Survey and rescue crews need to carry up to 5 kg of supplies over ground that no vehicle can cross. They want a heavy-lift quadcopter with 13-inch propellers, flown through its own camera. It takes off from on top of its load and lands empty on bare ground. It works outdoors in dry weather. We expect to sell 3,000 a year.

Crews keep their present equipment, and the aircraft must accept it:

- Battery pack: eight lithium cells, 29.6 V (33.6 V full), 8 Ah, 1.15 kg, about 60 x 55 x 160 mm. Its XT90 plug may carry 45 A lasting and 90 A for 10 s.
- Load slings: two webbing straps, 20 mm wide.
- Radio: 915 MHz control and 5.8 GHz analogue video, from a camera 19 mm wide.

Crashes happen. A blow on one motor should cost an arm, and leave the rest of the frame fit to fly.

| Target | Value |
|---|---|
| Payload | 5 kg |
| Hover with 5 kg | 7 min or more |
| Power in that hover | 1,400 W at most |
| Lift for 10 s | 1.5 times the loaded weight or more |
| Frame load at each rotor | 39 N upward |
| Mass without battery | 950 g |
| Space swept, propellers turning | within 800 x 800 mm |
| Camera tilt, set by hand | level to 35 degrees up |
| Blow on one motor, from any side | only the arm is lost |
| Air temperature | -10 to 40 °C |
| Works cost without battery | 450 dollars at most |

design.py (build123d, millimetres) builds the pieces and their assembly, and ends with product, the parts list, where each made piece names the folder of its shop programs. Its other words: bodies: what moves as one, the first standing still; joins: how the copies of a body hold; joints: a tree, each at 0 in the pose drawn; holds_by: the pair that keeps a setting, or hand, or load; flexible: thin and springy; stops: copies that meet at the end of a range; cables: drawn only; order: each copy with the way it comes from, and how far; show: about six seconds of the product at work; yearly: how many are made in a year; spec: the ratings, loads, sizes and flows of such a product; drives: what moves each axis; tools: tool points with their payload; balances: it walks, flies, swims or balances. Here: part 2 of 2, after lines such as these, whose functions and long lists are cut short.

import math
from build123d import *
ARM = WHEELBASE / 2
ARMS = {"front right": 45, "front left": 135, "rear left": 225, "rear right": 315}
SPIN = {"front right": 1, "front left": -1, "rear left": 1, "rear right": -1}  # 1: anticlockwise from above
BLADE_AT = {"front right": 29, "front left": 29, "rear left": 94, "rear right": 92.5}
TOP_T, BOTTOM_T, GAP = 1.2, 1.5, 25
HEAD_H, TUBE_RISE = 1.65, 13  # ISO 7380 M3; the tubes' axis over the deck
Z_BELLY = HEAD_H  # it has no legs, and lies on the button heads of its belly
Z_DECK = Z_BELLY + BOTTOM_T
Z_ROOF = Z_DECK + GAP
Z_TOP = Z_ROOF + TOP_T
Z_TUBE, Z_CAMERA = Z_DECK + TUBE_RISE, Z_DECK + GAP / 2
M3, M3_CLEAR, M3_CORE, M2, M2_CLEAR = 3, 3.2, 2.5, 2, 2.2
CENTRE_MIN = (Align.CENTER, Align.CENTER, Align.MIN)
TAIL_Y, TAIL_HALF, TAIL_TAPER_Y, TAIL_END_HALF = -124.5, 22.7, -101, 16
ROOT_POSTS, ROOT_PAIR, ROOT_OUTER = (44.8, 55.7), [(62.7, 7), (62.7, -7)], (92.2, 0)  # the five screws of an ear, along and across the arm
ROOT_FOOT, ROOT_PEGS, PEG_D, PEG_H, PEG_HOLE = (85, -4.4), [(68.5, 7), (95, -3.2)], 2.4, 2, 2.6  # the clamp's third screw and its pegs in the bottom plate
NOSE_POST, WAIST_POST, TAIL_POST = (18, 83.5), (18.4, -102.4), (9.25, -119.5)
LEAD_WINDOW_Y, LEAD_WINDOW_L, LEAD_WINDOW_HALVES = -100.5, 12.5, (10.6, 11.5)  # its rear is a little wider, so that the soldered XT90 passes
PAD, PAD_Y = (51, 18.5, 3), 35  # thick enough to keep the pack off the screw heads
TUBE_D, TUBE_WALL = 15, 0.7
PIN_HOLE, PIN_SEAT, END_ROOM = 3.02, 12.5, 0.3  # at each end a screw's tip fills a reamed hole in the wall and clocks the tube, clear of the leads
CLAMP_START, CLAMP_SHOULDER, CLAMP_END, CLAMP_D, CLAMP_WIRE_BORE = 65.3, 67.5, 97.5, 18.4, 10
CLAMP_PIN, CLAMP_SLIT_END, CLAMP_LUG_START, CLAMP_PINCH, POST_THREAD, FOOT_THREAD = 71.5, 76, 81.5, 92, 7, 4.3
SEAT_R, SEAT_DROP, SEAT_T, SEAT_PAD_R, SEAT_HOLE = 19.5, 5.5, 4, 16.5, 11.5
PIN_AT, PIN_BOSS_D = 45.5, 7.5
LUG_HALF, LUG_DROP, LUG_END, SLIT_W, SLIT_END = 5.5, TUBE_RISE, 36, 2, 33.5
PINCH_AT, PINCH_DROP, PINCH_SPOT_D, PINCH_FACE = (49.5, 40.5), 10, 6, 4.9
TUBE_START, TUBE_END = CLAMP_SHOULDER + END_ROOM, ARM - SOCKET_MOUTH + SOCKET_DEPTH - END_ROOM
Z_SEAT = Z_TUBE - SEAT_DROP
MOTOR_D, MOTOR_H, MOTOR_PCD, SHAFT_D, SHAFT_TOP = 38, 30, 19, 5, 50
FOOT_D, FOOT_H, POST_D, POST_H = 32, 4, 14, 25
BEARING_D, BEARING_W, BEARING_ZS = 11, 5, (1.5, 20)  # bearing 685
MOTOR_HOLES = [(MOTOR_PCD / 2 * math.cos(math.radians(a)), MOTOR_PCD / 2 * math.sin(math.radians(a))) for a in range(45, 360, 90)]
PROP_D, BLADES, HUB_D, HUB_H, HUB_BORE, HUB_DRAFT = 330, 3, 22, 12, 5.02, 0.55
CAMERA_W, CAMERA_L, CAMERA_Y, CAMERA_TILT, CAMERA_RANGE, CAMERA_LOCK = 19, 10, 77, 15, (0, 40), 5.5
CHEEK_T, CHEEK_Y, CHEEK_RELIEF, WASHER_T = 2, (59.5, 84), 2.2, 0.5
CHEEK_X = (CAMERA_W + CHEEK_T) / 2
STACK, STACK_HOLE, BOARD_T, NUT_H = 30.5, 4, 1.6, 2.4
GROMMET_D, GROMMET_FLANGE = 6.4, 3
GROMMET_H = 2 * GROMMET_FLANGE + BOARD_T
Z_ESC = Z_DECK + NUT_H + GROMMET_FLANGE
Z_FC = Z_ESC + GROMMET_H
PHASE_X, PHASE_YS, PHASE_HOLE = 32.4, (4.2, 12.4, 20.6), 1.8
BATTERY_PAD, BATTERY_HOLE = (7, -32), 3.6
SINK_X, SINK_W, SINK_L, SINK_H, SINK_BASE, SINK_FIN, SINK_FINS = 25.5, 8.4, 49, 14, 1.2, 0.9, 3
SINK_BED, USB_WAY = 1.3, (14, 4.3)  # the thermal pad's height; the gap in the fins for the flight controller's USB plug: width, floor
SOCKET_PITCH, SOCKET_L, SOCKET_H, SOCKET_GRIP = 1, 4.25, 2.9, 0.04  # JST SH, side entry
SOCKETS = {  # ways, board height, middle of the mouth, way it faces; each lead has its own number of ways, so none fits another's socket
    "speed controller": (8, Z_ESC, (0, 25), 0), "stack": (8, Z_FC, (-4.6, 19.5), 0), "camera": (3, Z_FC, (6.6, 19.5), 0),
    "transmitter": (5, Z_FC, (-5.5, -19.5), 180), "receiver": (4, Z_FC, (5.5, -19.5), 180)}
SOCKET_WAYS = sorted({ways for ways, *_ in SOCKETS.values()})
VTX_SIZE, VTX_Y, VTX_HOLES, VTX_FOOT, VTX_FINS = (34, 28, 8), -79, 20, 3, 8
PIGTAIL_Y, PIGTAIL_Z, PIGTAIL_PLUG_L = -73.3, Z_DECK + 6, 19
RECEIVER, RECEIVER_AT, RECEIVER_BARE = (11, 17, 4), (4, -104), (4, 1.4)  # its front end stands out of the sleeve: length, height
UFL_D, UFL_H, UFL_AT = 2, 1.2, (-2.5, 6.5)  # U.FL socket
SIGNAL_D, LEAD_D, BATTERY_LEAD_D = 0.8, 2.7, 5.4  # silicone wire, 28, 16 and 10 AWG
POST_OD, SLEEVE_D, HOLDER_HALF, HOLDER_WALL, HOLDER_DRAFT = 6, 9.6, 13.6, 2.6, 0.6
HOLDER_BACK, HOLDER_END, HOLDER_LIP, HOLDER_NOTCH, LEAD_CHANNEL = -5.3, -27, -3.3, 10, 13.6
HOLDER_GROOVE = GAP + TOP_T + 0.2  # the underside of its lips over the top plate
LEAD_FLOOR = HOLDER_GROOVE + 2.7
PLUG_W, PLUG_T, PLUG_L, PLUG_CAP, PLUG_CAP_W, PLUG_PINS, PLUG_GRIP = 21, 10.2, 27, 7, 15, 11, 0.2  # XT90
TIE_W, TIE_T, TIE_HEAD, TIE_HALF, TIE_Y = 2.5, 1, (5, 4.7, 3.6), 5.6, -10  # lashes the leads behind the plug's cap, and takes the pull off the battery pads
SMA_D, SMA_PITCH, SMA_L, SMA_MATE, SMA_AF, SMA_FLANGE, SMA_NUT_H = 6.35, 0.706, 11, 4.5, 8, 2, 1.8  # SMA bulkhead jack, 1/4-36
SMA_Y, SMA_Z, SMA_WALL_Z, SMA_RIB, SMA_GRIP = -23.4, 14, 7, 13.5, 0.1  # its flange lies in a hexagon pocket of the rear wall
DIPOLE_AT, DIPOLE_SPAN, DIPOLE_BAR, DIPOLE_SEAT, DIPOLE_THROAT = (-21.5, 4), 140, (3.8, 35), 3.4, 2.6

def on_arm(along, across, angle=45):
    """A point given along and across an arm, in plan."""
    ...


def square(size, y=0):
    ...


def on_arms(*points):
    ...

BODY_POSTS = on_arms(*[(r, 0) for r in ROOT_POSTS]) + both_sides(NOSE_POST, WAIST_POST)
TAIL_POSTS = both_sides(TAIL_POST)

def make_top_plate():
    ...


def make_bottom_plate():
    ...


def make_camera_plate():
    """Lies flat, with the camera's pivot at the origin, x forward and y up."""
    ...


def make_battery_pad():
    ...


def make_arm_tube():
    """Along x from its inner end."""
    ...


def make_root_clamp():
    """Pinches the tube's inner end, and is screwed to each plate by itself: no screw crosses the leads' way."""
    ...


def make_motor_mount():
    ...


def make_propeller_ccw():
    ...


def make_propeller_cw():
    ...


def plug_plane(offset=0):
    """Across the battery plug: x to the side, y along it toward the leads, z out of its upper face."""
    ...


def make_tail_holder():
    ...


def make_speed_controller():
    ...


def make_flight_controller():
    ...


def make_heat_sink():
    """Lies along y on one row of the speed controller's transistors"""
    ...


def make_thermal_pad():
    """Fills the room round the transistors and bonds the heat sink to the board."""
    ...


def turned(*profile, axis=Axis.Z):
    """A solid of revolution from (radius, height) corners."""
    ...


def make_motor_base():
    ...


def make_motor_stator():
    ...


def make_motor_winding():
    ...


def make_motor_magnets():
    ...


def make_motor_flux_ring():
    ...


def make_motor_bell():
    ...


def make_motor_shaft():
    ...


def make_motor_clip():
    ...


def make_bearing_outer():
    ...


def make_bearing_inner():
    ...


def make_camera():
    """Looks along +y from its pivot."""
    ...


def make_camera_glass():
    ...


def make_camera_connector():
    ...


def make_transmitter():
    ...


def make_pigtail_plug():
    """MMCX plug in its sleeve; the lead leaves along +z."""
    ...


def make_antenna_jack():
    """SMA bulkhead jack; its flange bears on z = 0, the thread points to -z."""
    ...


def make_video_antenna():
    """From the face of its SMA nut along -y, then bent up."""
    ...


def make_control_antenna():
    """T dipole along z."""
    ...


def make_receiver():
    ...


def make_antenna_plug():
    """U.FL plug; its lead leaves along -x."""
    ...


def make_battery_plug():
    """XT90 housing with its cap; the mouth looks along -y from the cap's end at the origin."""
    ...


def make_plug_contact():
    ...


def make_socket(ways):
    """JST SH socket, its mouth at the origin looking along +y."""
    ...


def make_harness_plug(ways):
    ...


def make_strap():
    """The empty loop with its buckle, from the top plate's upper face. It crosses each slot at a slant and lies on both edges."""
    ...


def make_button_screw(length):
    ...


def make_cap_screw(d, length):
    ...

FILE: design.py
def make_nut(d, flats, hexagon, collar=0, flange=0):
    """A hexagon nut on z = 0; with a collar it has a nylon insert."""
    with BuildPart() as nut:
        with BuildSketch():
            RegularPolygon(flats / 2, 6, major_radius=False)
        extrude(amount=hexagon)
        if collar:
            with Locations((0, 0, hexagon)):
                Cone(0.475 * flats, 0.4 * flats, collar, align=CENTRE_MIN)
        if flange:
            Cylinder(flange / 2, 1, align=CENTRE_MIN)
            with Locations((0, 0, 1)):
                Cone(flange / 2, flats / 2 - 0.1, 0.9, align=CENTRE_MIN)
        Cylinder(d / 2, hexagon + collar, align=CENTRE_MIN, mode=Mode.SUBTRACT)
    return nut.part


def make_jack_nut():
    return make_nut(SMA_D, SMA_AF, SMA_NUT_H)


def make_cable_tie():
    """Drawn round both battery leads and the holder's floor, from that floor's underside; its head hangs below."""
    height = LEAD_FLOOR - HOLDER_GROOVE + BATTERY_LEAD_D + 0.8
    with BuildPart() as tie:
        with BuildSketch(Plane.XZ):
            for grow, mode in ((TIE_T, Mode.ADD), (0, Mode.SUBTRACT)):
                with BuildSketch(mode=mode) as loop:
                    with Locations((0, height / 2)):
                        Rectangle(2 * (TIE_HALF + grow), height + 2 * grow)
                    fillet(loop.vertices().group_by(Axis.Y)[-1], BATTERY_LEAD_D / 2 + grow)
                    fillet(loop.vertices().group_by(Axis.Y)[0], 0.3 + grow)
        extrude(amount=TIE_W / 2, both=True)
        Box(*TIE_HEAD, align=(Align.CENTER, Align.CENTER, Align.MAX))
    return tie.part


def make_spring_washer():
    with BuildPart() as washer:  # DIN 127 for M2, pressed flat
        with BuildSketch():
            Circle(2.2)
            Circle(1.05, mode=Mode.SUBTRACT)
            Rectangle(3, 0.3, align=(Align.MIN, Align.CENTER), mode=Mode.SUBTRACT)
        extrude(amount=WASHER_T)
    return washer.part


def make_spacer():
    return turned((M3 / 2, 0), (POST_OD / 2 - 0.3, 0), (POST_OD / 2, 0.3), (POST_OD / 2, GAP - 0.3), (POST_OD / 2 - 0.3, GAP), (M3 / 2, GAP))


def make_grommet():
    r, waist, low, high = GROMMET_D / 2, STACK_HOLE / 2, GROMMET_FLANGE, GROMMET_FLANGE + BOARD_T
    return turned((M3 / 2, 0), (r - 0.5, 0), (r, 0.5), (r, low), (waist, low), (waist, high), (r, high), (r, GROMMET_H - 0.5), (r - 0.5, GROMMET_H), (M3 / 2, GROMMET_H))


# ---------------------------------------------------------------- places
FLIP = Rot(180, 0, 0)
ARM_PLACES = [Rot(0, 0, a) for a in ARMS.values()]
CLAMPS = [arm * Pos(0, 0, Z_TUBE) for arm in ARM_PLACES]
MOUNTS = [arm * Pos(ARM, 0, Z_TUBE) for arm in ARM_PLACES]
MOTORS = [arm * Pos(ARM, 0, Z_SEAT) for arm in ARM_PLACES]
ROTORS = {name: Pos(*on_arm(ARM, 0, a), Z_SEAT) * Rot(0, 0, BLADE_AT[name]) for name, a in ARMS.items()}
CAMERA = Pos(0, CAMERA_Y, Z_CAMERA) * Rot(CAMERA_TILT, 0, 0)
CAMERA_SEATS = [CAMERA * Pos(side * (CHEEK_X + CHEEK_T / 2), 0, z) * Rot(0, side * 90, 0) for side in (1, -1) for z in (0, CAMERA_LOCK)]
HOLDER = Pos(0, TAIL_POST[1], Z_DECK)
PLUG = HOLDER * plug_plane().location
SOCKET_PLACES = {name: Pos(*at, z + BOARD_T) * Rot(0, 0, turn) for name, (ways, z, at, turn) in SOCKETS.items()}
JACK_Y = TAIL_POST[1] + SMA_Y
SINKS = [Rot(0, 0, turn) * Pos(SINK_X, 0, Z_ESC + BOARD_T) for turn in (0, 180)]
ANTENNA_PLUG = Pos(*RECEIVER_AT, Z_DECK) * Pos(*UFL_AT, RECEIVER_BARE[1])

if __name__ == "__main__":
    tube, clamp, mount, camera_plate, pad = make_arm_tube(), make_root_clamp(), make_motor_mount(), make_camera_plate(), make_battery_pad()
    base, stator, winding, clip = make_motor_base(), make_motor_stator(), make_motor_winding(), make_motor_clip()
    bell, flux_ring, magnets, shaft = make_motor_bell(), make_motor_flux_ring(), make_motor_magnets(), make_motor_shaft()
    outer_ring, inner_ring, ccw, cw = make_bearing_outer(), make_bearing_inner(), make_propeller_ccw(), make_propeller_cw()
    screw5, screw6, screw8, screw25 = (make_button_screw(n) for n in (5, 6, 8, 25))
    pinch_screw, camera_screw, washer = make_cap_screw(M3, 10), make_cap_screw(M2, 6), make_spring_washer()
    nut, lock_nut, prop_nut = make_nut(M3, 5.5, NUT_H), make_nut(M3, 5.5, NUT_H, 1.6), make_nut(SHAFT_D, 8, 5, 2, 12.5)
    spacer, grommet, contact, sink, thermal_pad = make_spacer(), make_grommet(), make_plug_contact(), make_heat_sink(), make_thermal_pad()
    sockets = {ways: make_socket(ways) for ways in SOCKET_WAYS}
    plugs = {ways: make_harness_plug(ways) for ways in SOCKET_WAYS}
    posts = BODY_POSTS + TAIL_POSTS
    assembly = Compound(children=[
        Pos(0, 0, Z_BELLY) * make_bottom_plate(),  # Bottom plate-1
        Pos(0, 0, Z_ROOF) * make_top_plate(),  # Top plate-1
        *[Plane.YZ.offset(x - CHEEK_T / 2).location * Pos(CAMERA_Y, Z_CAMERA) * camera_plate for x in (CHEEK_X, -CHEEK_X)],  # Camera plate
        *[Pos(0, y, Z_TOP) * pad for y in (PAD_Y, -PAD_Y)],  # Battery pad
        *[Pos(x, y, Z_DECK) * spacer for x, y in posts],  # Spacer
        *[Pos(x, y, Z_BELLY) * FLIP * screw6 for x, y in posts + on_arms(*ROOT_PAIR)],  # Frame screw, thread lock
        *[Pos(x, y, Z_TOP) * screw6 for x, y in posts + on_arms(*ROOT_PAIR)],  # Frame screw, thread lock
        *[at * clamp for at in CLAMPS],  # Root clamp
        *[arm * Pos(TUBE_START, 0, Z_TUBE) * tube for arm in ARM_PLACES],  # Arm tube
        *[at * mount for at in MOUNTS],  # Motor mount
        *[at * Pos(-PIN_AT, 0, PIN_SEAT) * screw6 for at in MOUNTS],  # Frame screw, thread lock
        *[at * Pos(CLAMP_PIN, 0, -PIN_SEAT) * FLIP * screw6 for at in CLAMPS],  # Frame screw, thread lock
        *[Pos(x, y, Z_BELLY) * FLIP * screw5 for x, y in on_arms(ROOT_FOOT)],  # Short screw, thread lock
        *[Pos(x, y, Z_TOP) * screw5 for x, y in on_arms(ROOT_OUTER)],  # Short screw, thread lock
        *[at * Pos(-x, PINCH_FACE, -PINCH_DROP) * Rot(-90, 0, 0) * pinch_screw for at in MOUNTS for x in PINCH_AT],  # Pinch screw, thread lock
        *[at * Pos(CLAMP_PINCH, PINCH_FACE, -PINCH_DROP) * Rot(-90, 0, 0) * pinch_screw for at in CLAMPS],  # Pinch screw, thread lock
        *[at * Pos(x, y, -SEAT_T) * FLIP * screw8 for at in MOTORS for x, y in MOTOR_HOLES],  # Motor screw, thread lock
        *[at * base for at in MOTORS],  # Motor base
        *[at * stator for at in MOTORS],  # Motor stator
        *[at * winding for at in MOTORS],  # Motor winding
        *[at * Pos(0, 0, z) * outer_ring for at in MOTORS for z in BEARING_ZS],  # Motor bearing outer ring
        *[at * Pos(0, 0, z) * inner_ring for at in MOTORS for z in BEARING_ZS],  # Motor bearing inner ring
        *[at * bell for at in ROTORS.values()],  # Motor bell
        *[at * flux_ring for at in ROTORS.values()],  # Motor flux ring
        *[at * magnets for at in ROTORS.values()],  # Motor magnets
        *[at * shaft for at in ROTORS.values()],  # Motor shaft
        *[at * clip for at in ROTORS.values()],  # Motor shaft clip
        *[at * Pos(0, 0, MOTOR_H) * ccw for name, at in ROTORS.items() if SPIN[name] > 0],  # Propeller CCW
        *[at * Pos(0, 0, MOTOR_H) * cw for name, at in ROTORS.items() if SPIN[name] < 0],  # Propeller CW
        *[at * Pos(0, 0, MOTOR_H + HUB_H) * prop_nut for at in ROTORS.values()],  # Propeller nut
        *[Pos(x, y, Z_BELLY) * FLIP * screw25 for x, y in square(STACK)],  # Stack screw, thread lock
        *[Pos(x, y, Z_DECK) * nut for x, y in square(STACK)],  # Stack nut
        *[Pos(x, y, z - GROMMET_FLANGE) * grommet for z in (Z_ESC, Z_FC) for x, y in square(STACK)],  # Grommet
        *[Pos(x, y, Z_FC + BOARD_T + GROMMET_FLANGE) * lock_nut for x, y in square(STACK)],  # Lock nut
        Pos(0, 0, Z_ESC) * make_speed_controller(),  # Speed controller board-1
        Pos(0, 0, Z_FC) * make_flight_controller(),  # Flight controller board-1
        *[at * thermal_pad for at in SINKS],  # Thermal pad
        *[at * Pos(0, 0, SINK_BED) * sink for at in SINKS],  # Heat sink
        *[SOCKET_PLACES[name] * sockets[8] for name in ("speed controller", "stack")],  # Socket 8 way
        *[SOCKET_PLACES[name] * plugs[8] for name in ("speed controller", "stack")],  # Harness plug 8 way
        SOCKET_PLACES["transmitter"] * sockets[5],  # Socket 5 way-1
        SOCKET_PLACES["transmitter"] * plugs[5],  # Harness plug 5 way-1
        SOCKET_PLACES["receiver"] * sockets[4],  # Socket 4 way-1
        SOCKET_PLACES["receiver"] * plugs[4],  # Harness plug 4 way-1
        SOCKET_PLACES["camera"] * sockets[3],  # Socket 3 way-1
        SOCKET_PLACES["camera"] * plugs[3],  # Harness plug 3 way-1
        Pos(0, VTX_Y, Z_DECK) * make_transmitter(),  # Video transmitter-1
        *[Pos(x, y, Z_BELLY) * FLIP * screw5 for x, y in square(VTX_HOLES, VTX_Y)],  # Short screw, thread lock
        Pos(-VTX_SIZE[0] / 2, PIGTAIL_Y, PIGTAIL_Z) * Rot(0, -90, 0) * make_pigtail_plug(),  # Pigtail plug-1
        Pos(*RECEIVER_AT, Z_DECK) * make_receiver(),  # Receiver-1
        ANTENNA_PLUG * make_antenna_plug(),  # Antenna plug-1
        CAMERA * make_camera(),  # Camera-1
        CAMERA * make_camera_glass(),  # Camera lens-1
        CAMERA * make_camera_connector(),  # Camera connector-1
        *[at * washer for at in CAMERA_SEATS],  # Spring washer
        *[at * Pos(0, 0, WASHER_T) * camera_screw for at in CAMERA_SEATS],  # Camera screw
        HOLDER * make_tail_holder(),  # Tail holder-1
        Pos(0, JACK_Y, Z_DECK + SMA_Z) * Rot(-90, 0, 0) * make_antenna_jack(),  # Antenna jack-1
        Pos(0, JACK_Y - HOLDER_WALL, Z_DECK + SMA_Z) * Rot(90, 0, 0) * make_jack_nut(),  # Bulkhead nut-1
        Pos(0, JACK_Y - SMA_L + SMA_MATE, Z_DECK + SMA_Z) * make_video_antenna(),  # Video antenna-1
        HOLDER * Pos(0, *DIPOLE_AT) * Rot(0, 90, 0) * make_control_antenna(),  # Control antenna-1
        PLUG * make_battery_plug(),  # Battery plug-1
        *[PLUG * Pos(side * PLUG_PINS / 2, 0, 0) * contact for side in (1, -1)],  # Battery plug contact
        HOLDER * Pos(0, TIE_Y, HOLDER_GROOVE) * make_cable_tie(),  # Cable tie-1
        Pos(0, 0, Z_TOP) * make_strap(),  # Battery strap-1
    ])


# ---------------------------------------------------------------- the product
def copies(piece, first, last=None):
    return [f"{piece}-{n}" for n in range(first, (last or first) + 1)]


def tapped(d, pitch, start, end, male=False):
    return {"male": male, "d": d, "pitch": pitch, "from": list(start), "to": list(end)}


def cable(d, finish, *stations):
    """A cable through (point, direction) stations on the frame, or (point, direction, body)."""
    return {"d": d, "finish": finish, "through": [[s[2] if len(s) > 2 else "frame", list(s[0]), list(s[1])] for s in stations]}


def at_place(place, point, way):
    here = (place * Pos(*point)).position
    return tuple(here), tuple((place * Pos(Vector(point) + Vector(way))).position - here)


def phase_lead(angle, k):
    """Motor lead k (-1, 0, 1): out of the motor, through mount, tube and root clamp, to its pad."""
    sx, sy = (math.copysign(1, v) for v in on_arm(1, 0, angle))
    side, arm, step = -sx * sy, Rot(0, 0, angle), LEAD_D + 0.1
    z, inward = Z_TUBE + k * step, (-1, 0, 0)
    gate = ((ROOT_POSTS[1] + ROOT_PAIR[0][0]) / 2, ROOT_PAIR[0][1] / 2)
    along = [((ARM - 14.9, k * step, Z_SEAT + 2), inward), ((ARM - 20, k * step, Z_SEAT + 2.2), (-1, 0, 0.08)), ((ARM - 32, k * step, Z_TUBE - 2.2), inward),
             ((ARM - 52, k * step, Z_TUBE - 2.2), inward), ((ARM / 2 + 20, 0.75 * k * step, Z_TUBE + 0.75 * k * step), inward), ((CLAMP_END, 0, z), inward),
             ((CLAMP_SHOULDER, 0, z), inward), ((gate[0], side * gate[1], z), (-1, side, 0))]
    pad = (sx * PHASE_X, sy * PHASE_YS[1 - k], Z_ESC + BOARD_T + LEAD_D / 2)
    body = [((sx * (40.5 + k), sy * (26.8 - 2.3 * k), z), (-sx * (0.5 - 0.15 * k), -sy, 0)), (pad, (-sx, -sy * 0.9, -0.15))]
    return cable(LEAD_D, "black silicone", *[at_place(arm, *s) for s in along], *body)


def battery_lead(side):
    """Plus on the right, minus on the left: from the plug, under the tie, down through the top plate, over the transmitter, to its pad."""
    r = BATTERY_LEAD_D / 2
    x, level = side * (r + 0.15), Z_DECK + LEAD_FLOOR + r
    return cable(BATTERY_LEAD_D, "black silicone", at_place(PLUG, (x, 0, 0), (0, 1, 0)), ((x, TAIL_POST[1] + HOLDER_BACK, level), (0, 1, 0)), ((x, -115, level), (0, 1, 0)),
                 ((x, LEAD_WINDOW_Y, Z_ROOF + TOP_T / 2), (0, 1, -0.85)), ((x, -86, Z_DECK + 19.5), (0, 1, 0)), ((side * 4.5, -62, Z_DECK + 15), (side * 0.1, 1, -0.25)),
                 ((side * BATTERY_PAD[0], BATTERY_PAD[1], Z_ESC + BOARD_T + r), (0, 1, -0.1)))


def from_plug(name, x=0, inward=False):
    return at_place(SOCKET_PLACES[name], (x, 2, 1.5), (0, -1 if inward else 1, 0))


def ribbon(colours, *stations):
    """Thin wires side by side, pin 1 first."""
    def beside(k, point, way, *body):
        across = Vector(way[1], -way[0]).normalized() * ((len(colours) - 1) / 2 - k) * SOCKET_PITCH
        return (tuple(Vector(point) + across), way, *body)
    return [cable(SIGNAL_D, f"{colour} plastic", *[beside(k, *s) for s in stations]) for k, colour in enumerate(colours)]


def stack_wire(k, finish):
    x = (3.5 - k) * SOCKET_PITCH
    low, high = from_plug("speed controller", x), from_plug("stack", x, True)
    return cable(SIGNAL_D, finish, low, (((low[0][0] * 2 + high[0][0]) / 3, 32, (low[0][2] + high[0][2]) / 2), (-0.3, 0, 1)), high)


MOTOR = "brushless outrunner motor 3215, 440 KV, 33.6 V 45 A, sensorless, shaft 5"
FPV_CAMERA = "analogue FPV camera 19 mm, 1500 TVL, 5 V 0.12 A"
XT90 = "XT90 battery plug, male, 90 A, with cap"
PROPELLERS = ["Propeller CCW-1", "Propeller CW-1", "Propeller CCW-2", "Propeller CW-2"]
UP, DOWN = [0, 0, 1], [0, 0, -1]


def stator_side(n):
    return [f"Motor {p}-{n}" for p in ("base", "stator", "winding")] + copies("Motor bearing outer ring", 2 * n - 1, 2 * n)


def rotor_side(n):
    return [f"Motor {p}-{n}" for p in ("bell", "flux ring", "magnets", "shaft", "shaft clip")] + copies("Motor bearing inner ring", 2 * n - 1, 2 * n)


def put(names, way=None, travel=40, **more):
    return {"put": [names] if isinstance(names, str) else names, **({"from": list(way), "travel": travel} if way else {}), **more}


def arm_steps(n, angle):
    """The leads are drawn through tube and clamp; the pinch screws are closed to their torque with clamp and motor seat on a flat jig."""
    inward, across = (*on_arm(-1, 0, angle), 0), (*on_arm(0, 1, angle), 0)
    return {"group": f"arm {n}", "steps": [
        put(f"Motor mount-{n}"), put(stator_side(n) + rotor_side(n), UP), put(copies("Motor screw, thread lock", 4 * n - 3, 4 * n), DOWN, 15),
        put(f"Arm tube-{n}", inward, 30), put(f"{FRAME_SCREW}-{n + 44}", UP, 12), put(f"Root clamp-{n}", inward, 40), put(f"{FRAME_SCREW}-{n + 48}", DOWN, 12),
        put([*copies("Pinch screw, thread lock", 2 * n - 1, 2 * n), f"Pinch screw, thread lock-{n + 8}"], across, 15)]}


def arm_fitting(n):
    """The clamp's pegs drop into the bottom plate, and three screws hold the arm at once."""
    return [put(f"@arm {n}", UP), put([*copies(FRAME_SCREW, 13 + 2 * n, 14 + 2 * n), f"{SHORT_SCREW}-{n}"], DOWN, 15)]


FRAME_SCREW, SHORT_SCREW = "Frame screw, thread lock", "Short screw, thread lock"
CAMERA_UNIT = ["Camera-1", "Camera lens-1", "Camera connector-1"]
FC_SOCKETS = ["Socket 8 way-2", "Socket 5 way-1", "Socket 4 way-1", "Socket 3 way-1"]
PLUG_UNIT = ["Battery plug-1", *copies("Battery plug contact", 1, 2)]
PLUG_UP = list(plug_plane().z_dir)

product = {
    "name": "Heavy-lift quadcopter drone",
    "yearly": 3000,
    "balances": True,  # it flies
    "pieces": {
        "Top plate": {"folder": "top_plate", "material": "aluminium 7075-T6", "finish": "#45464f anodised"},
        "Bottom plate": {"folder": "bottom_plate", "material": "aluminium 7075-T6", "finish": "#45464f anodised"},
        "Camera plate": {"folder": "camera_plate", "material": "aluminium 7075-T6", "finish": "#45464f anodised"},
        "Arm tube": {"folder": "arm_tube", "material": "aluminium 7075-T6", "finish": "black anodised"},
        "Root clamp": {"folder": "root_clamp", "material": "aluminium A380", "finish": "black paint",
                       "threads": [tapped(M3, 0.5, (x, y, z), (x, y, z + way * POST_THREAD)) for x, y in ROOT_PAIR for z, way in ((-TUBE_RISE, 1), (GAP - TUBE_RISE, -1))]
                       + [tapped(M3, 0.5, (*ROOT_OUTER, GAP - TUBE_RISE), (*ROOT_OUTER, TUBE_D / 2)), tapped(M3, 0.5, (*ROOT_FOOT, -TUBE_RISE), (*ROOT_FOOT, FOOT_THREAD - TUBE_RISE)),
                          tapped(M3, 0.5, (CLAMP_PIN, 0, -PIN_SEAT), (CLAMP_PIN, 0, -TUBE_D / 2)),
                          tapped(M3, 0.5, (CLAMP_PINCH, -SLIT_W / 2, -PINCH_DROP), (CLAMP_PINCH, -LUG_HALF, -PINCH_DROP))]},
        "Motor mount": {"folder": "motor_mount", "material": "aluminium A380", "finish": "black paint",
                        "threads": [tapped(M3, 0.5, (-PIN_AT, 0, PIN_SEAT), (-PIN_AT, 0, TUBE_D / 2))]
                        + [tapped(M3, 0.5, (-x, -SLIT_W / 2, -PINCH_DROP), (-x, -LUG_HALF, -PINCH_DROP)) for x in PINCH_AT]},
        "Propeller CCW": {"folder": "propeller_ccw", "material": "PA6-GF30", "finish": "#1c1c20 plastic"},
        "Propeller CW": {"folder": "propeller_cw", "material": "PA6-GF30", "finish": "#1c1c20 plastic"},
        "Tail holder": {"folder": "tail_holder", "material": "TPU", "finish": "#5fb83a plastic"},
        "Battery pad": {"folder": "battery_pad", "material": "rubber EPDM", "finish": "#1f1e26 plastic"},
        "Speed controller board": {"folder": "speed_controller", "material": "FR4", "finish": "black plastic"},
        "Flight controller board": {"folder": "flight_controller", "material": "FR4", "finish": "black plastic"},
        "Heat sink": {"folder": "heat_sink", "material": "aluminium 6063-T6", "finish": "black anodised"},
        "Thermal pad": {"bought": "form-in-place thermal pad, adhesive silicone, 2 W/mK", "material": "silicone", "finish": "grey plastic", "grams": 0.8},
        "Motor base": {"bought": MOTOR, "material": "aluminium 7075", "finish": "black anodised", "grams": 9,
                       "threads": [tapped(M3, 0.5, (x, y, 0), (x, y, FOOT_H)) for x, y in MOTOR_HOLES]},
        "Motor stator": {"bought": MOTOR, "material": "electrical steel", "finish": "#12402c paint", "grams": 29},
        "Motor winding": {"bought": MOTOR, "material": "copper", "finish": "#16261f paint", "grams": 22},
        "Motor bearing outer ring": {"bought": MOTOR, "material": "bearing steel", "finish": "steel", "grams": 1.2},
        "Motor bearing inner ring": {"bought": MOTOR, "material": "bearing steel", "finish": "steel", "grams": 0.6},
        "Motor bell": {"bought": MOTOR, "material": "aluminium 7075", "finish": "#77797f anodised", "grams": 6},
        "Motor flux ring": {"bought": MOTOR, "material": "steel", "finish": "black paint", "grams": 17.5},
        "Motor magnets": {"bought": MOTOR, "material": "neodymium", "finish": "nickel", "grams": 16},
        "Motor shaft": {"bought": MOTOR, "material": "stainless steel 420", "finish": "stainless steel", "grams": 7.4,
                        "threads": [tapped(SHAFT_D, 0.8, (0, 0, MOTOR_H + 7), (0, 0, SHAFT_TOP), male=True)]},
        "Motor shaft clip": {"bought": MOTOR, "material": "spring steel", "finish": "blackened steel", "grams": 0.2},
        "Propeller nut": {"bought": "flanged nylon-insert lock nut M5", "material": "steel", "finish": "blackened steel", "grams": 2.2,
                          "threads": [tapped(SHAFT_D, 0.8, (0, 0, 0), (0, 0, 7))]},
        "Spacer": {"bought": "aluminium round spacer M3 x 25, threaded, outside 6", "material": "aluminium", "finish": "black anodised", "grams": 1.4,
                   "threads": [tapped(M3, 0.5, (0, 0, 0), (0, 0, GAP))]},
        "Frame screw, thread lock": {"bought": "ISO7380 M3x6", "finish": "blackened steel"},
        "Motor screw, thread lock": {"bought": "ISO7380 M3x8", "finish": "blackened steel"},
        "Short screw, thread lock": {"bought": "ISO7380 M3x5", "finish": "blackened steel"},
        "Stack screw, thread lock": {"bought": "ISO7380 M3x25", "finish": "blackened steel"},
        "Pinch screw, thread lock": {"bought": "ISO4762 M3x10", "finish": "blackened steel"},  # tighten to 0.4 N m with a torque driver: more dents the tube and cracks the socket
        "Camera screw": {"bought": "ISO4762 M2x6", "finish": "blackened steel"},
        "Spring washer": {"bought": "spring lock washer DIN 127 for M2", "material": "spring steel", "finish": "blackened steel", "grams": 0.04},
        "Lock nut": {"bought": "ISO10511 M3", "finish": "zinc steel"},
        "Stack nut": {"bought": "ISO4032 M3", "finish": "zinc steel"},
        "Grommet": {"bought": "silicone stack grommet M3 for a 4 mm hole", "material": "silicone", "finish": "#4aa3d8 plastic", "grams": 0.2},
        "Cable tie": {"bought": "cable tie 2.5 x 100, nylon, 80 N", "material": "pa66", "finish": "black plastic", "grams": 0.3, "flexible": True},
        **{f"Socket {n} way": {"bought": f"JST SH socket SM0{n}B-SRSS-TB", "material": "PA6", "finish": "black plastic", "grams": 0.2} for n in SOCKET_WAYS},

        **{f"Harness plug {n} way": {"bought": f"JST SH keyed plug SHR-0{n}V-S-B", "material": "PBT", "finish": "black plastic", "grams": 0.1} for n in SOCKET_WAYS},
        "Video transmitter": {"bought": "5.8 GHz video transmitter with heat sink, 10 V 1 A", "material": "aluminium", "finish": "#4a4a55 paint", "grams": 15,
                              "threads": [tapped(M3, 0.5, (x, y, 0), (x, y, 5)) for x, y in square(VTX_HOLES)]},
        "Pigtail plug": {"bought": "MMCX plug on RG178, sleeved", "material": "brass", "finish": "black plastic", "grams": 0.6},
        "Antenna jack": {"bought": "SMA bulkhead jack on RG178", "material": "brass", "finish": "brass", "grams": 2.5,
                         "threads": [tapped(SMA_D, SMA_PITCH, (0, 0, 0), (0, 0, -SMA_L), male=True)]},
        "Bulkhead nut": {"bought": "thin nut 1/4-36, 8 across flats", "material": "brass", "finish": "brass", "grams": 0.3,
                         "threads": [tapped(SMA_D, SMA_PITCH, (0, 0, 0), (0, 0, SMA_NUT_H))]},
        "Video antenna": {"bought": "5.8 GHz stalk antenna 120 mm, SMA", "material": "ABS", "finish": "black plastic", "grams": 8,
                          "threads": [tapped(SMA_D, SMA_PITCH, (0, 0, 0), (0, -SMA_MATE, 0))]},
        "Control antenna": {"bought": "915 MHz T dipole antenna", "material": "TPE", "finish": "black plastic", "grams": 3},
        "Antenna plug": {"bought": "U.FL plug on 1.13 coax", "material": "brass", "finish": "brass", "grams": 0.05},
        "Receiver": {"bought": "915 MHz control receiver in shrink sleeve, 5 V 0.1 A", "material": "FR4", "finish": "black plastic", "grams": 1.5},
        "Camera": {"bought": FPV_CAMERA, "material": "ABS", "finish": "black plastic", "grams": 7,
                   "threads": [tapped(M2, 0.4, (side * CAMERA_W / 2, 0, z), (side * (CAMERA_W / 2 - 4), 0, z)) for side in (1, -1) for z in (0, CAMERA_LOCK)]},
        "Camera lens": {"bought": FPV_CAMERA, "material": "glass", "finish": "clear", "grams": 0.2},
        "Camera connector": {"bought": FPV_CAMERA, "material": "PA6", "finish": "white plastic", "grams": 0.1},
        "Battery plug": {"bought": XT90, "material": "PA6", "finish": "#f0c246 plastic", "grams": 3.5},
        "Battery plug contact": {"bought": XT90, "material": "brass", "finish": "brass", "grams": 2},
        "Battery strap": {"bought": "hook-and-loop battery strap 22 x 300 with buckle", "material": "fabric", "finish": "#17171b plastic", "grams": 8},
    },
    "bodies": {
        "frame": ["Bottom plate-1"],
        **{f"{name} rotor": rotor_side(n) + [PROPELLERS[n - 1], f"Propeller nut-{n}"] for n, name in enumerate(ARMS, 1)},
        "camera": CAMERA_UNIT + copies("Camera screw", 1, 4) + copies("Spring washer", 1, 4),
    },
    "joins": [  # strap and cable tie are closed loops through slots, and need none
        *[[f"Arm tube-{n}", holder, "clamp"] for n in range(1, 5) for holder in (f"Motor mount-{n}", f"Root clamp-{n}")],
        *[[pad, "Top plate-1", "glue"] for pad in copies("Battery pad", 1, 2)],  # self-adhesive
        ["Receiver-1", "Bottom plate-1", "glue"],  # double-sided tape
        *[[f"Thermal pad-{n}", other, "glue"] for n in (1, 2) for other in (f"Heat sink-{n}", "Speed controller board-1")],
        ["Socket 8 way-1", "Speed controller board-1", "solder"],
        *[[socket, "Flight controller board-1", "solder"] for socket in FC_SOCKETS],
        *[[f"Harness plug {n} way-{k}", f"Socket {n} way-{k}", "press"] for n, k in ((8, 1), (8, 2), (5, 1), (4, 1), (3, 1))],  # friction locks that pull out by hand
        ["Pigtail plug-1", "Video transmitter-1", "press"],  # the MMCX plug snaps in and pulls out by hand
        ["Antenna plug-1", "Receiver-1", "press"],  # the U.FL plug likewise
        ["Control antenna-1", "Tail holder-1", "snap"],
        ["Battery plug-1", "Tail holder-1", "clamp"],  # it stays in its pocket, under both lips and with its leads tied; the pack is plugged in there
    ],
    "joints": [
        *[{"name": f"{name} rotor", "type": "hinge", "on": "frame", "moves": f"{name} rotor", "at": [*on_arm(ARM, 0, a), Z_SEAT + MOTOR_H / 2], "axis": UP} for name, a in ARMS.items()],
        {"name": "camera tilt", "type": "hinge", "on": "frame", "moves": "camera", "at": [0, CAMERA_Y, Z_CAMERA], "axis": [1, 0, 0],
         "range": [a - CAMERA_TILT for a in CAMERA_RANGE], "holds_by": ["Camera screw-2", "Camera plate-1"]},
    ],
    "stops": [{"joint": "camera tilt", "at": a - CAMERA_TILT, "between": ["Camera screw-2", "Camera plate-1"]} for a in CAMERA_RANGE],
    # Direct drive, 0.022 N m an ampere: 21 A lasting, 42 A at peak. With pack and 5 kg it hovers at 5,800 rpm and 0.37 N m; 8,500 rpm give 39 N at 0.8 N m.
    "drives": [{"joint": f"{name} rotor", "by": [f"Motor stator-{n}", f"Motor magnets-{n}"], "rated": 0.45, "peak": 0.9, "speed": 51000, "brake": False} for n, name in enumerate(ARMS, 1)],
    "tools": [{"on": "Bottom plate-1", "at": [0, 0, Z_BELLY], "payload_kg": 5}],
    # Rails
    #   VBAT  29.6 V (33.6 V full), 40 A in loaded hover: the pilot's 8S 8 Ah pack, XT90, two 10 AWG leads, speed controller. There is no main fuse.
    #         The flight controller reads the shunts and the pack's volts. It holds the pack's current to the XT90's 90 A for 10 s and 45 A lasting
    #         Each motor: one of the four three-phase bridges, by three soldered 16 AWG leads through the arm. No brakes, no encoders.
    #         Its command is capped at 23 V, whatever the pack has: 8,500 rpm, 36 A in the winding and 28 A from the pack; 42 A flow only while it speeds up.
    #         Each bridge switches at 48 kHz, and cuts back when its rotor stalls or its processor passes 110 C.
    #         Six 63 V capacitors on the board bear 26 A of ripple; the loaded hover makes 18 A. The suppressor clamps at 58 V, under every part on this rail.
    #   10 V gate supply and 3.3 V, 0.1 A each: converters on the speed controller.
    #   VBAT 0.6 A behind a 2 A fuse, ground, current signal, telemetry and four motor commands: eight wires to the flight controller.
    #   10 V 1 A: converter on the flight controller; five-wire lead with video, its own return and control to the transmitter, then coax to the stalk antenna.
    #   5 V 0.5 A: converter on the flight controller; three-wire lead to the camera, four-wire lead to the receiver, then coax to the T antenna.
    #   3.3 V 0.15 A: regulator on the flight controller for processor, gyroscope and barometer.
    #   Stop: the disarm switch on the pilot's radio, or loss of its signal, stops all four bridges; the XT90 isolates.
    #   Limits, warning and stop are settings of the usual open firmware, which is not written here
    "cables": [
        *[phase_lead(a, k) for a in ARMS.values() for k in (-1, 0, 1)],
        battery_lead(1), battery_lead(-1),
        *[stack_wire(k, f"{c} plastic") for k, c in enumerate(("red", "black", "yellow", "green", "white", "white", "white", "white"))],
        *ribbon(("red", "black", "yellow"), from_plug("camera"), ((5, 41, Z_DECK + 6), (-0.15, 1, -0.15)), ((2, 55, Z_DECK + 9), (-0.15, 1, 0.4)),  # it sags, as slack for the tilt
                (*at_place(CAMERA, (0, -CAMERA_L / 2 - 4, 4), (0, 1, 0)), "camera")),
        *ribbon(("red", "black", "yellow", "black", "green"), from_plug("transmitter"), ((-5.5, -27, Z_DECK + 17), (-0.3, -1, 0.2)), ((-12, -41, Z_DECK + 18.5), (-0.4, -1, 0)),
                ((-14, -52, Z_DECK + 12.5), (0, -1, -0.8)), ((-13, VTX_Y + VTX_SIZE[1] / 2, Z_DECK + 5.5), (0, -1, 0))),
        *ribbon(("red", "black", "white", "green"), from_plug("receiver"), ((5.5, -27, Z_DECK + 17), (0.3, -1, 0.2)), ((12, -41, Z_DECK + 18.5), (0.5, -1, 0)), ((19.5, -60, Z_DECK + 14.5), (0, -1, -0.2)),
                ((19.5, -84, Z_DECK + 14.5), (0, -1, 0)), ((14, -97, Z_DECK + 9), (-0.3, -0.8, -1.2)), ((RECEIVER_AT[0] + RECEIVER[0] / 2, -104, Z_DECK + 2), (-1, 0, 0))),
        cable(1.8, "#3b62a8 plastic", ((-VTX_SIZE[0] / 2 - PIGTAIL_PLUG_L, PIGTAIL_Y, PIGTAIL_Z), (-1, 0, 0)), ((-44, -81, PIGTAIL_Z), (0, -1, 0)), ((-35, -91.5, PIGTAIL_Z + 1), (1, -0.6, 0.1)),
              ((-18, -97.3, PIGTAIL_Z + 3), (1, -0.15, 0.1)), ((0, -113, Z_DECK + SMA_Z), (0, -1, 0)), ((0, JACK_Y + 8, Z_DECK + SMA_Z), (0, -1, 0))),
        cable(1.1, "black plastic", at_place(ANTENNA_PLUG, (-3.5, 0, 1.3), (-1, 0, 0)), ((-9, -104, Z_DECK + 2), (0, -1, 0)), ((-2, -117, Z_DECK + 2), (0.3, -1, 0.05)),
              ((0, TAIL_POST[1] + DIPOLE_AT[0] + DIPOLE_BAR[0] / 2, Z_DECK + DIPOLE_AT[1]), (0, -1, 0))),
    ],
    "order": [
        *[arm_steps(n, a) for n, a in enumerate(ARMS.values(), 1)],
        {"group": "speed controller", "steps": [put("Speed controller board-1"), put("Socket 8 way-1", UP, 10), put(copies("Grommet", 1, 4), UP, 10)]},  # the XT90 comes soldered on its leads
        {"group": "flight controller", "steps": [put("Flight controller board-1"), put(FC_SOCKETS, UP, 10), put(copies("Grommet", 5, 8), UP, 10)]},
        {"group": "camera", "steps": [put(CAMERA_UNIT), put("Camera plate-1", (1, 0, 0), 15), put("Camera plate-2", (-1, 0, 0), 15),
                                      *[put(copies(piece, n, n + 1), (side, 0, 0), 10) for n, side in ((1, 1), (3, -1)) for piece in ("Spring washer", "Camera screw")]]},
        {"group": "tail", "steps": [put("Tail holder-1"), put("Antenna jack-1", (0, 1, 0), 45), put("Bulkhead nut-1", (0, -1, 0), 25), put(copies("Spacer", 13, 14), DOWN, 30), put("Control antenna-1", DOWN, 12)]},
        put("Bottom plate-1"), put(copies("Stack screw, thread lock", 1, 4), DOWN), put(copies("Stack nut", 1, 4), UP),
        put(copies("Spacer", 1, 12), UP), put(copies(FRAME_SCREW, 1, 12), DOWN, 15), put("@tail", UP), put(copies(FRAME_SCREW, 13, 14), DOWN, 15),
        put("Video transmitter-1", UP), put(copies(SHORT_SCREW, 9, 12), DOWN, 12), put("Pigtail plug-1", (-1, 0, 0), 10), put("Video antenna-1", (0, -1, 0), 30),
        put("Receiver-1", UP), put("Antenna plug-1", UP, 10), *[step for n in range(1, 5) for step in arm_fitting(n)],
        put("@speed controller", UP), put(copies("Thermal pad", 1, 2), in_place="poured"), put(copies("Heat sink", 1, 2), UP, 20),  # the motor leads are soldered on before the heat sinks go in
        put("Harness plug 8 way-1", (0, 1, 0), 8), put("@flight controller", UP), put(copies("Lock nut", 1, 4), UP, 15),
        put(["Harness plug 8 way-2", "Harness plug 3 way-1"], (0, 1, 0), 8), put(["Harness plug 5 way-1", "Harness plug 4 way-1"], (0, -1, 0), 8), put("@camera", UP),
        put("Top plate-1", turn={"at": [0, TAIL_Y, Z_ROOF], "axis": [1, 0, 0], "angle": 2}, path=[[0, 4, 0.14], [0, 0, 70]]),  # over the XT90, its end under the holder's lips, then down on the camera's tabs
        put("Battery strap-1", in_place="threaded"), put(copies(FRAME_SCREW, 23, 44) + copies(SHORT_SCREW, 5, 8), UP, 15),
        put(PLUG_UNIT, PLUG_UP, 15), put("Cable tie-1", in_place="tied"),  # the plug swings down on its leads: square side under its lip, then the chamfer spreads the soft cheeks
        put(copies("Battery pad", 1, 2), UP, 15), put(PROPELLERS, UP, 30), put(copies("Propeller nut", 1, 4), UP, 15),
    ],
    "show": [
        {"move": {"camera tilt": CAMERA_RANGE[0] - CAMERA_TILT}, "seconds": 0.5},
        {"move": {"camera tilt": CAMERA_RANGE[1] - CAMERA_TILT}, "seconds": 0.8},
        *[{"move": {f"{name} rotor": SPIN[name] * 360 * n for name, n in zip(ARMS, turns)}, "seconds": 1.3, "steady": True}
          for turns in ((1, 1, 1, 1), (4, 4, 4, 4), (7, 7, 8, 8), (11, 10, 12, 11))],
    ],
    "spec": {"grams": 950, "volts": 29.6, "watts": 1400, "use": "outdoor",
             "loads": [{"on": "Motor mount-1", "newtons": 39, "way": UP, "at": [*on_arm(ARM, 0), Z_SEAT]}]},  # one rotor's thrust at 8,500 rpm
}
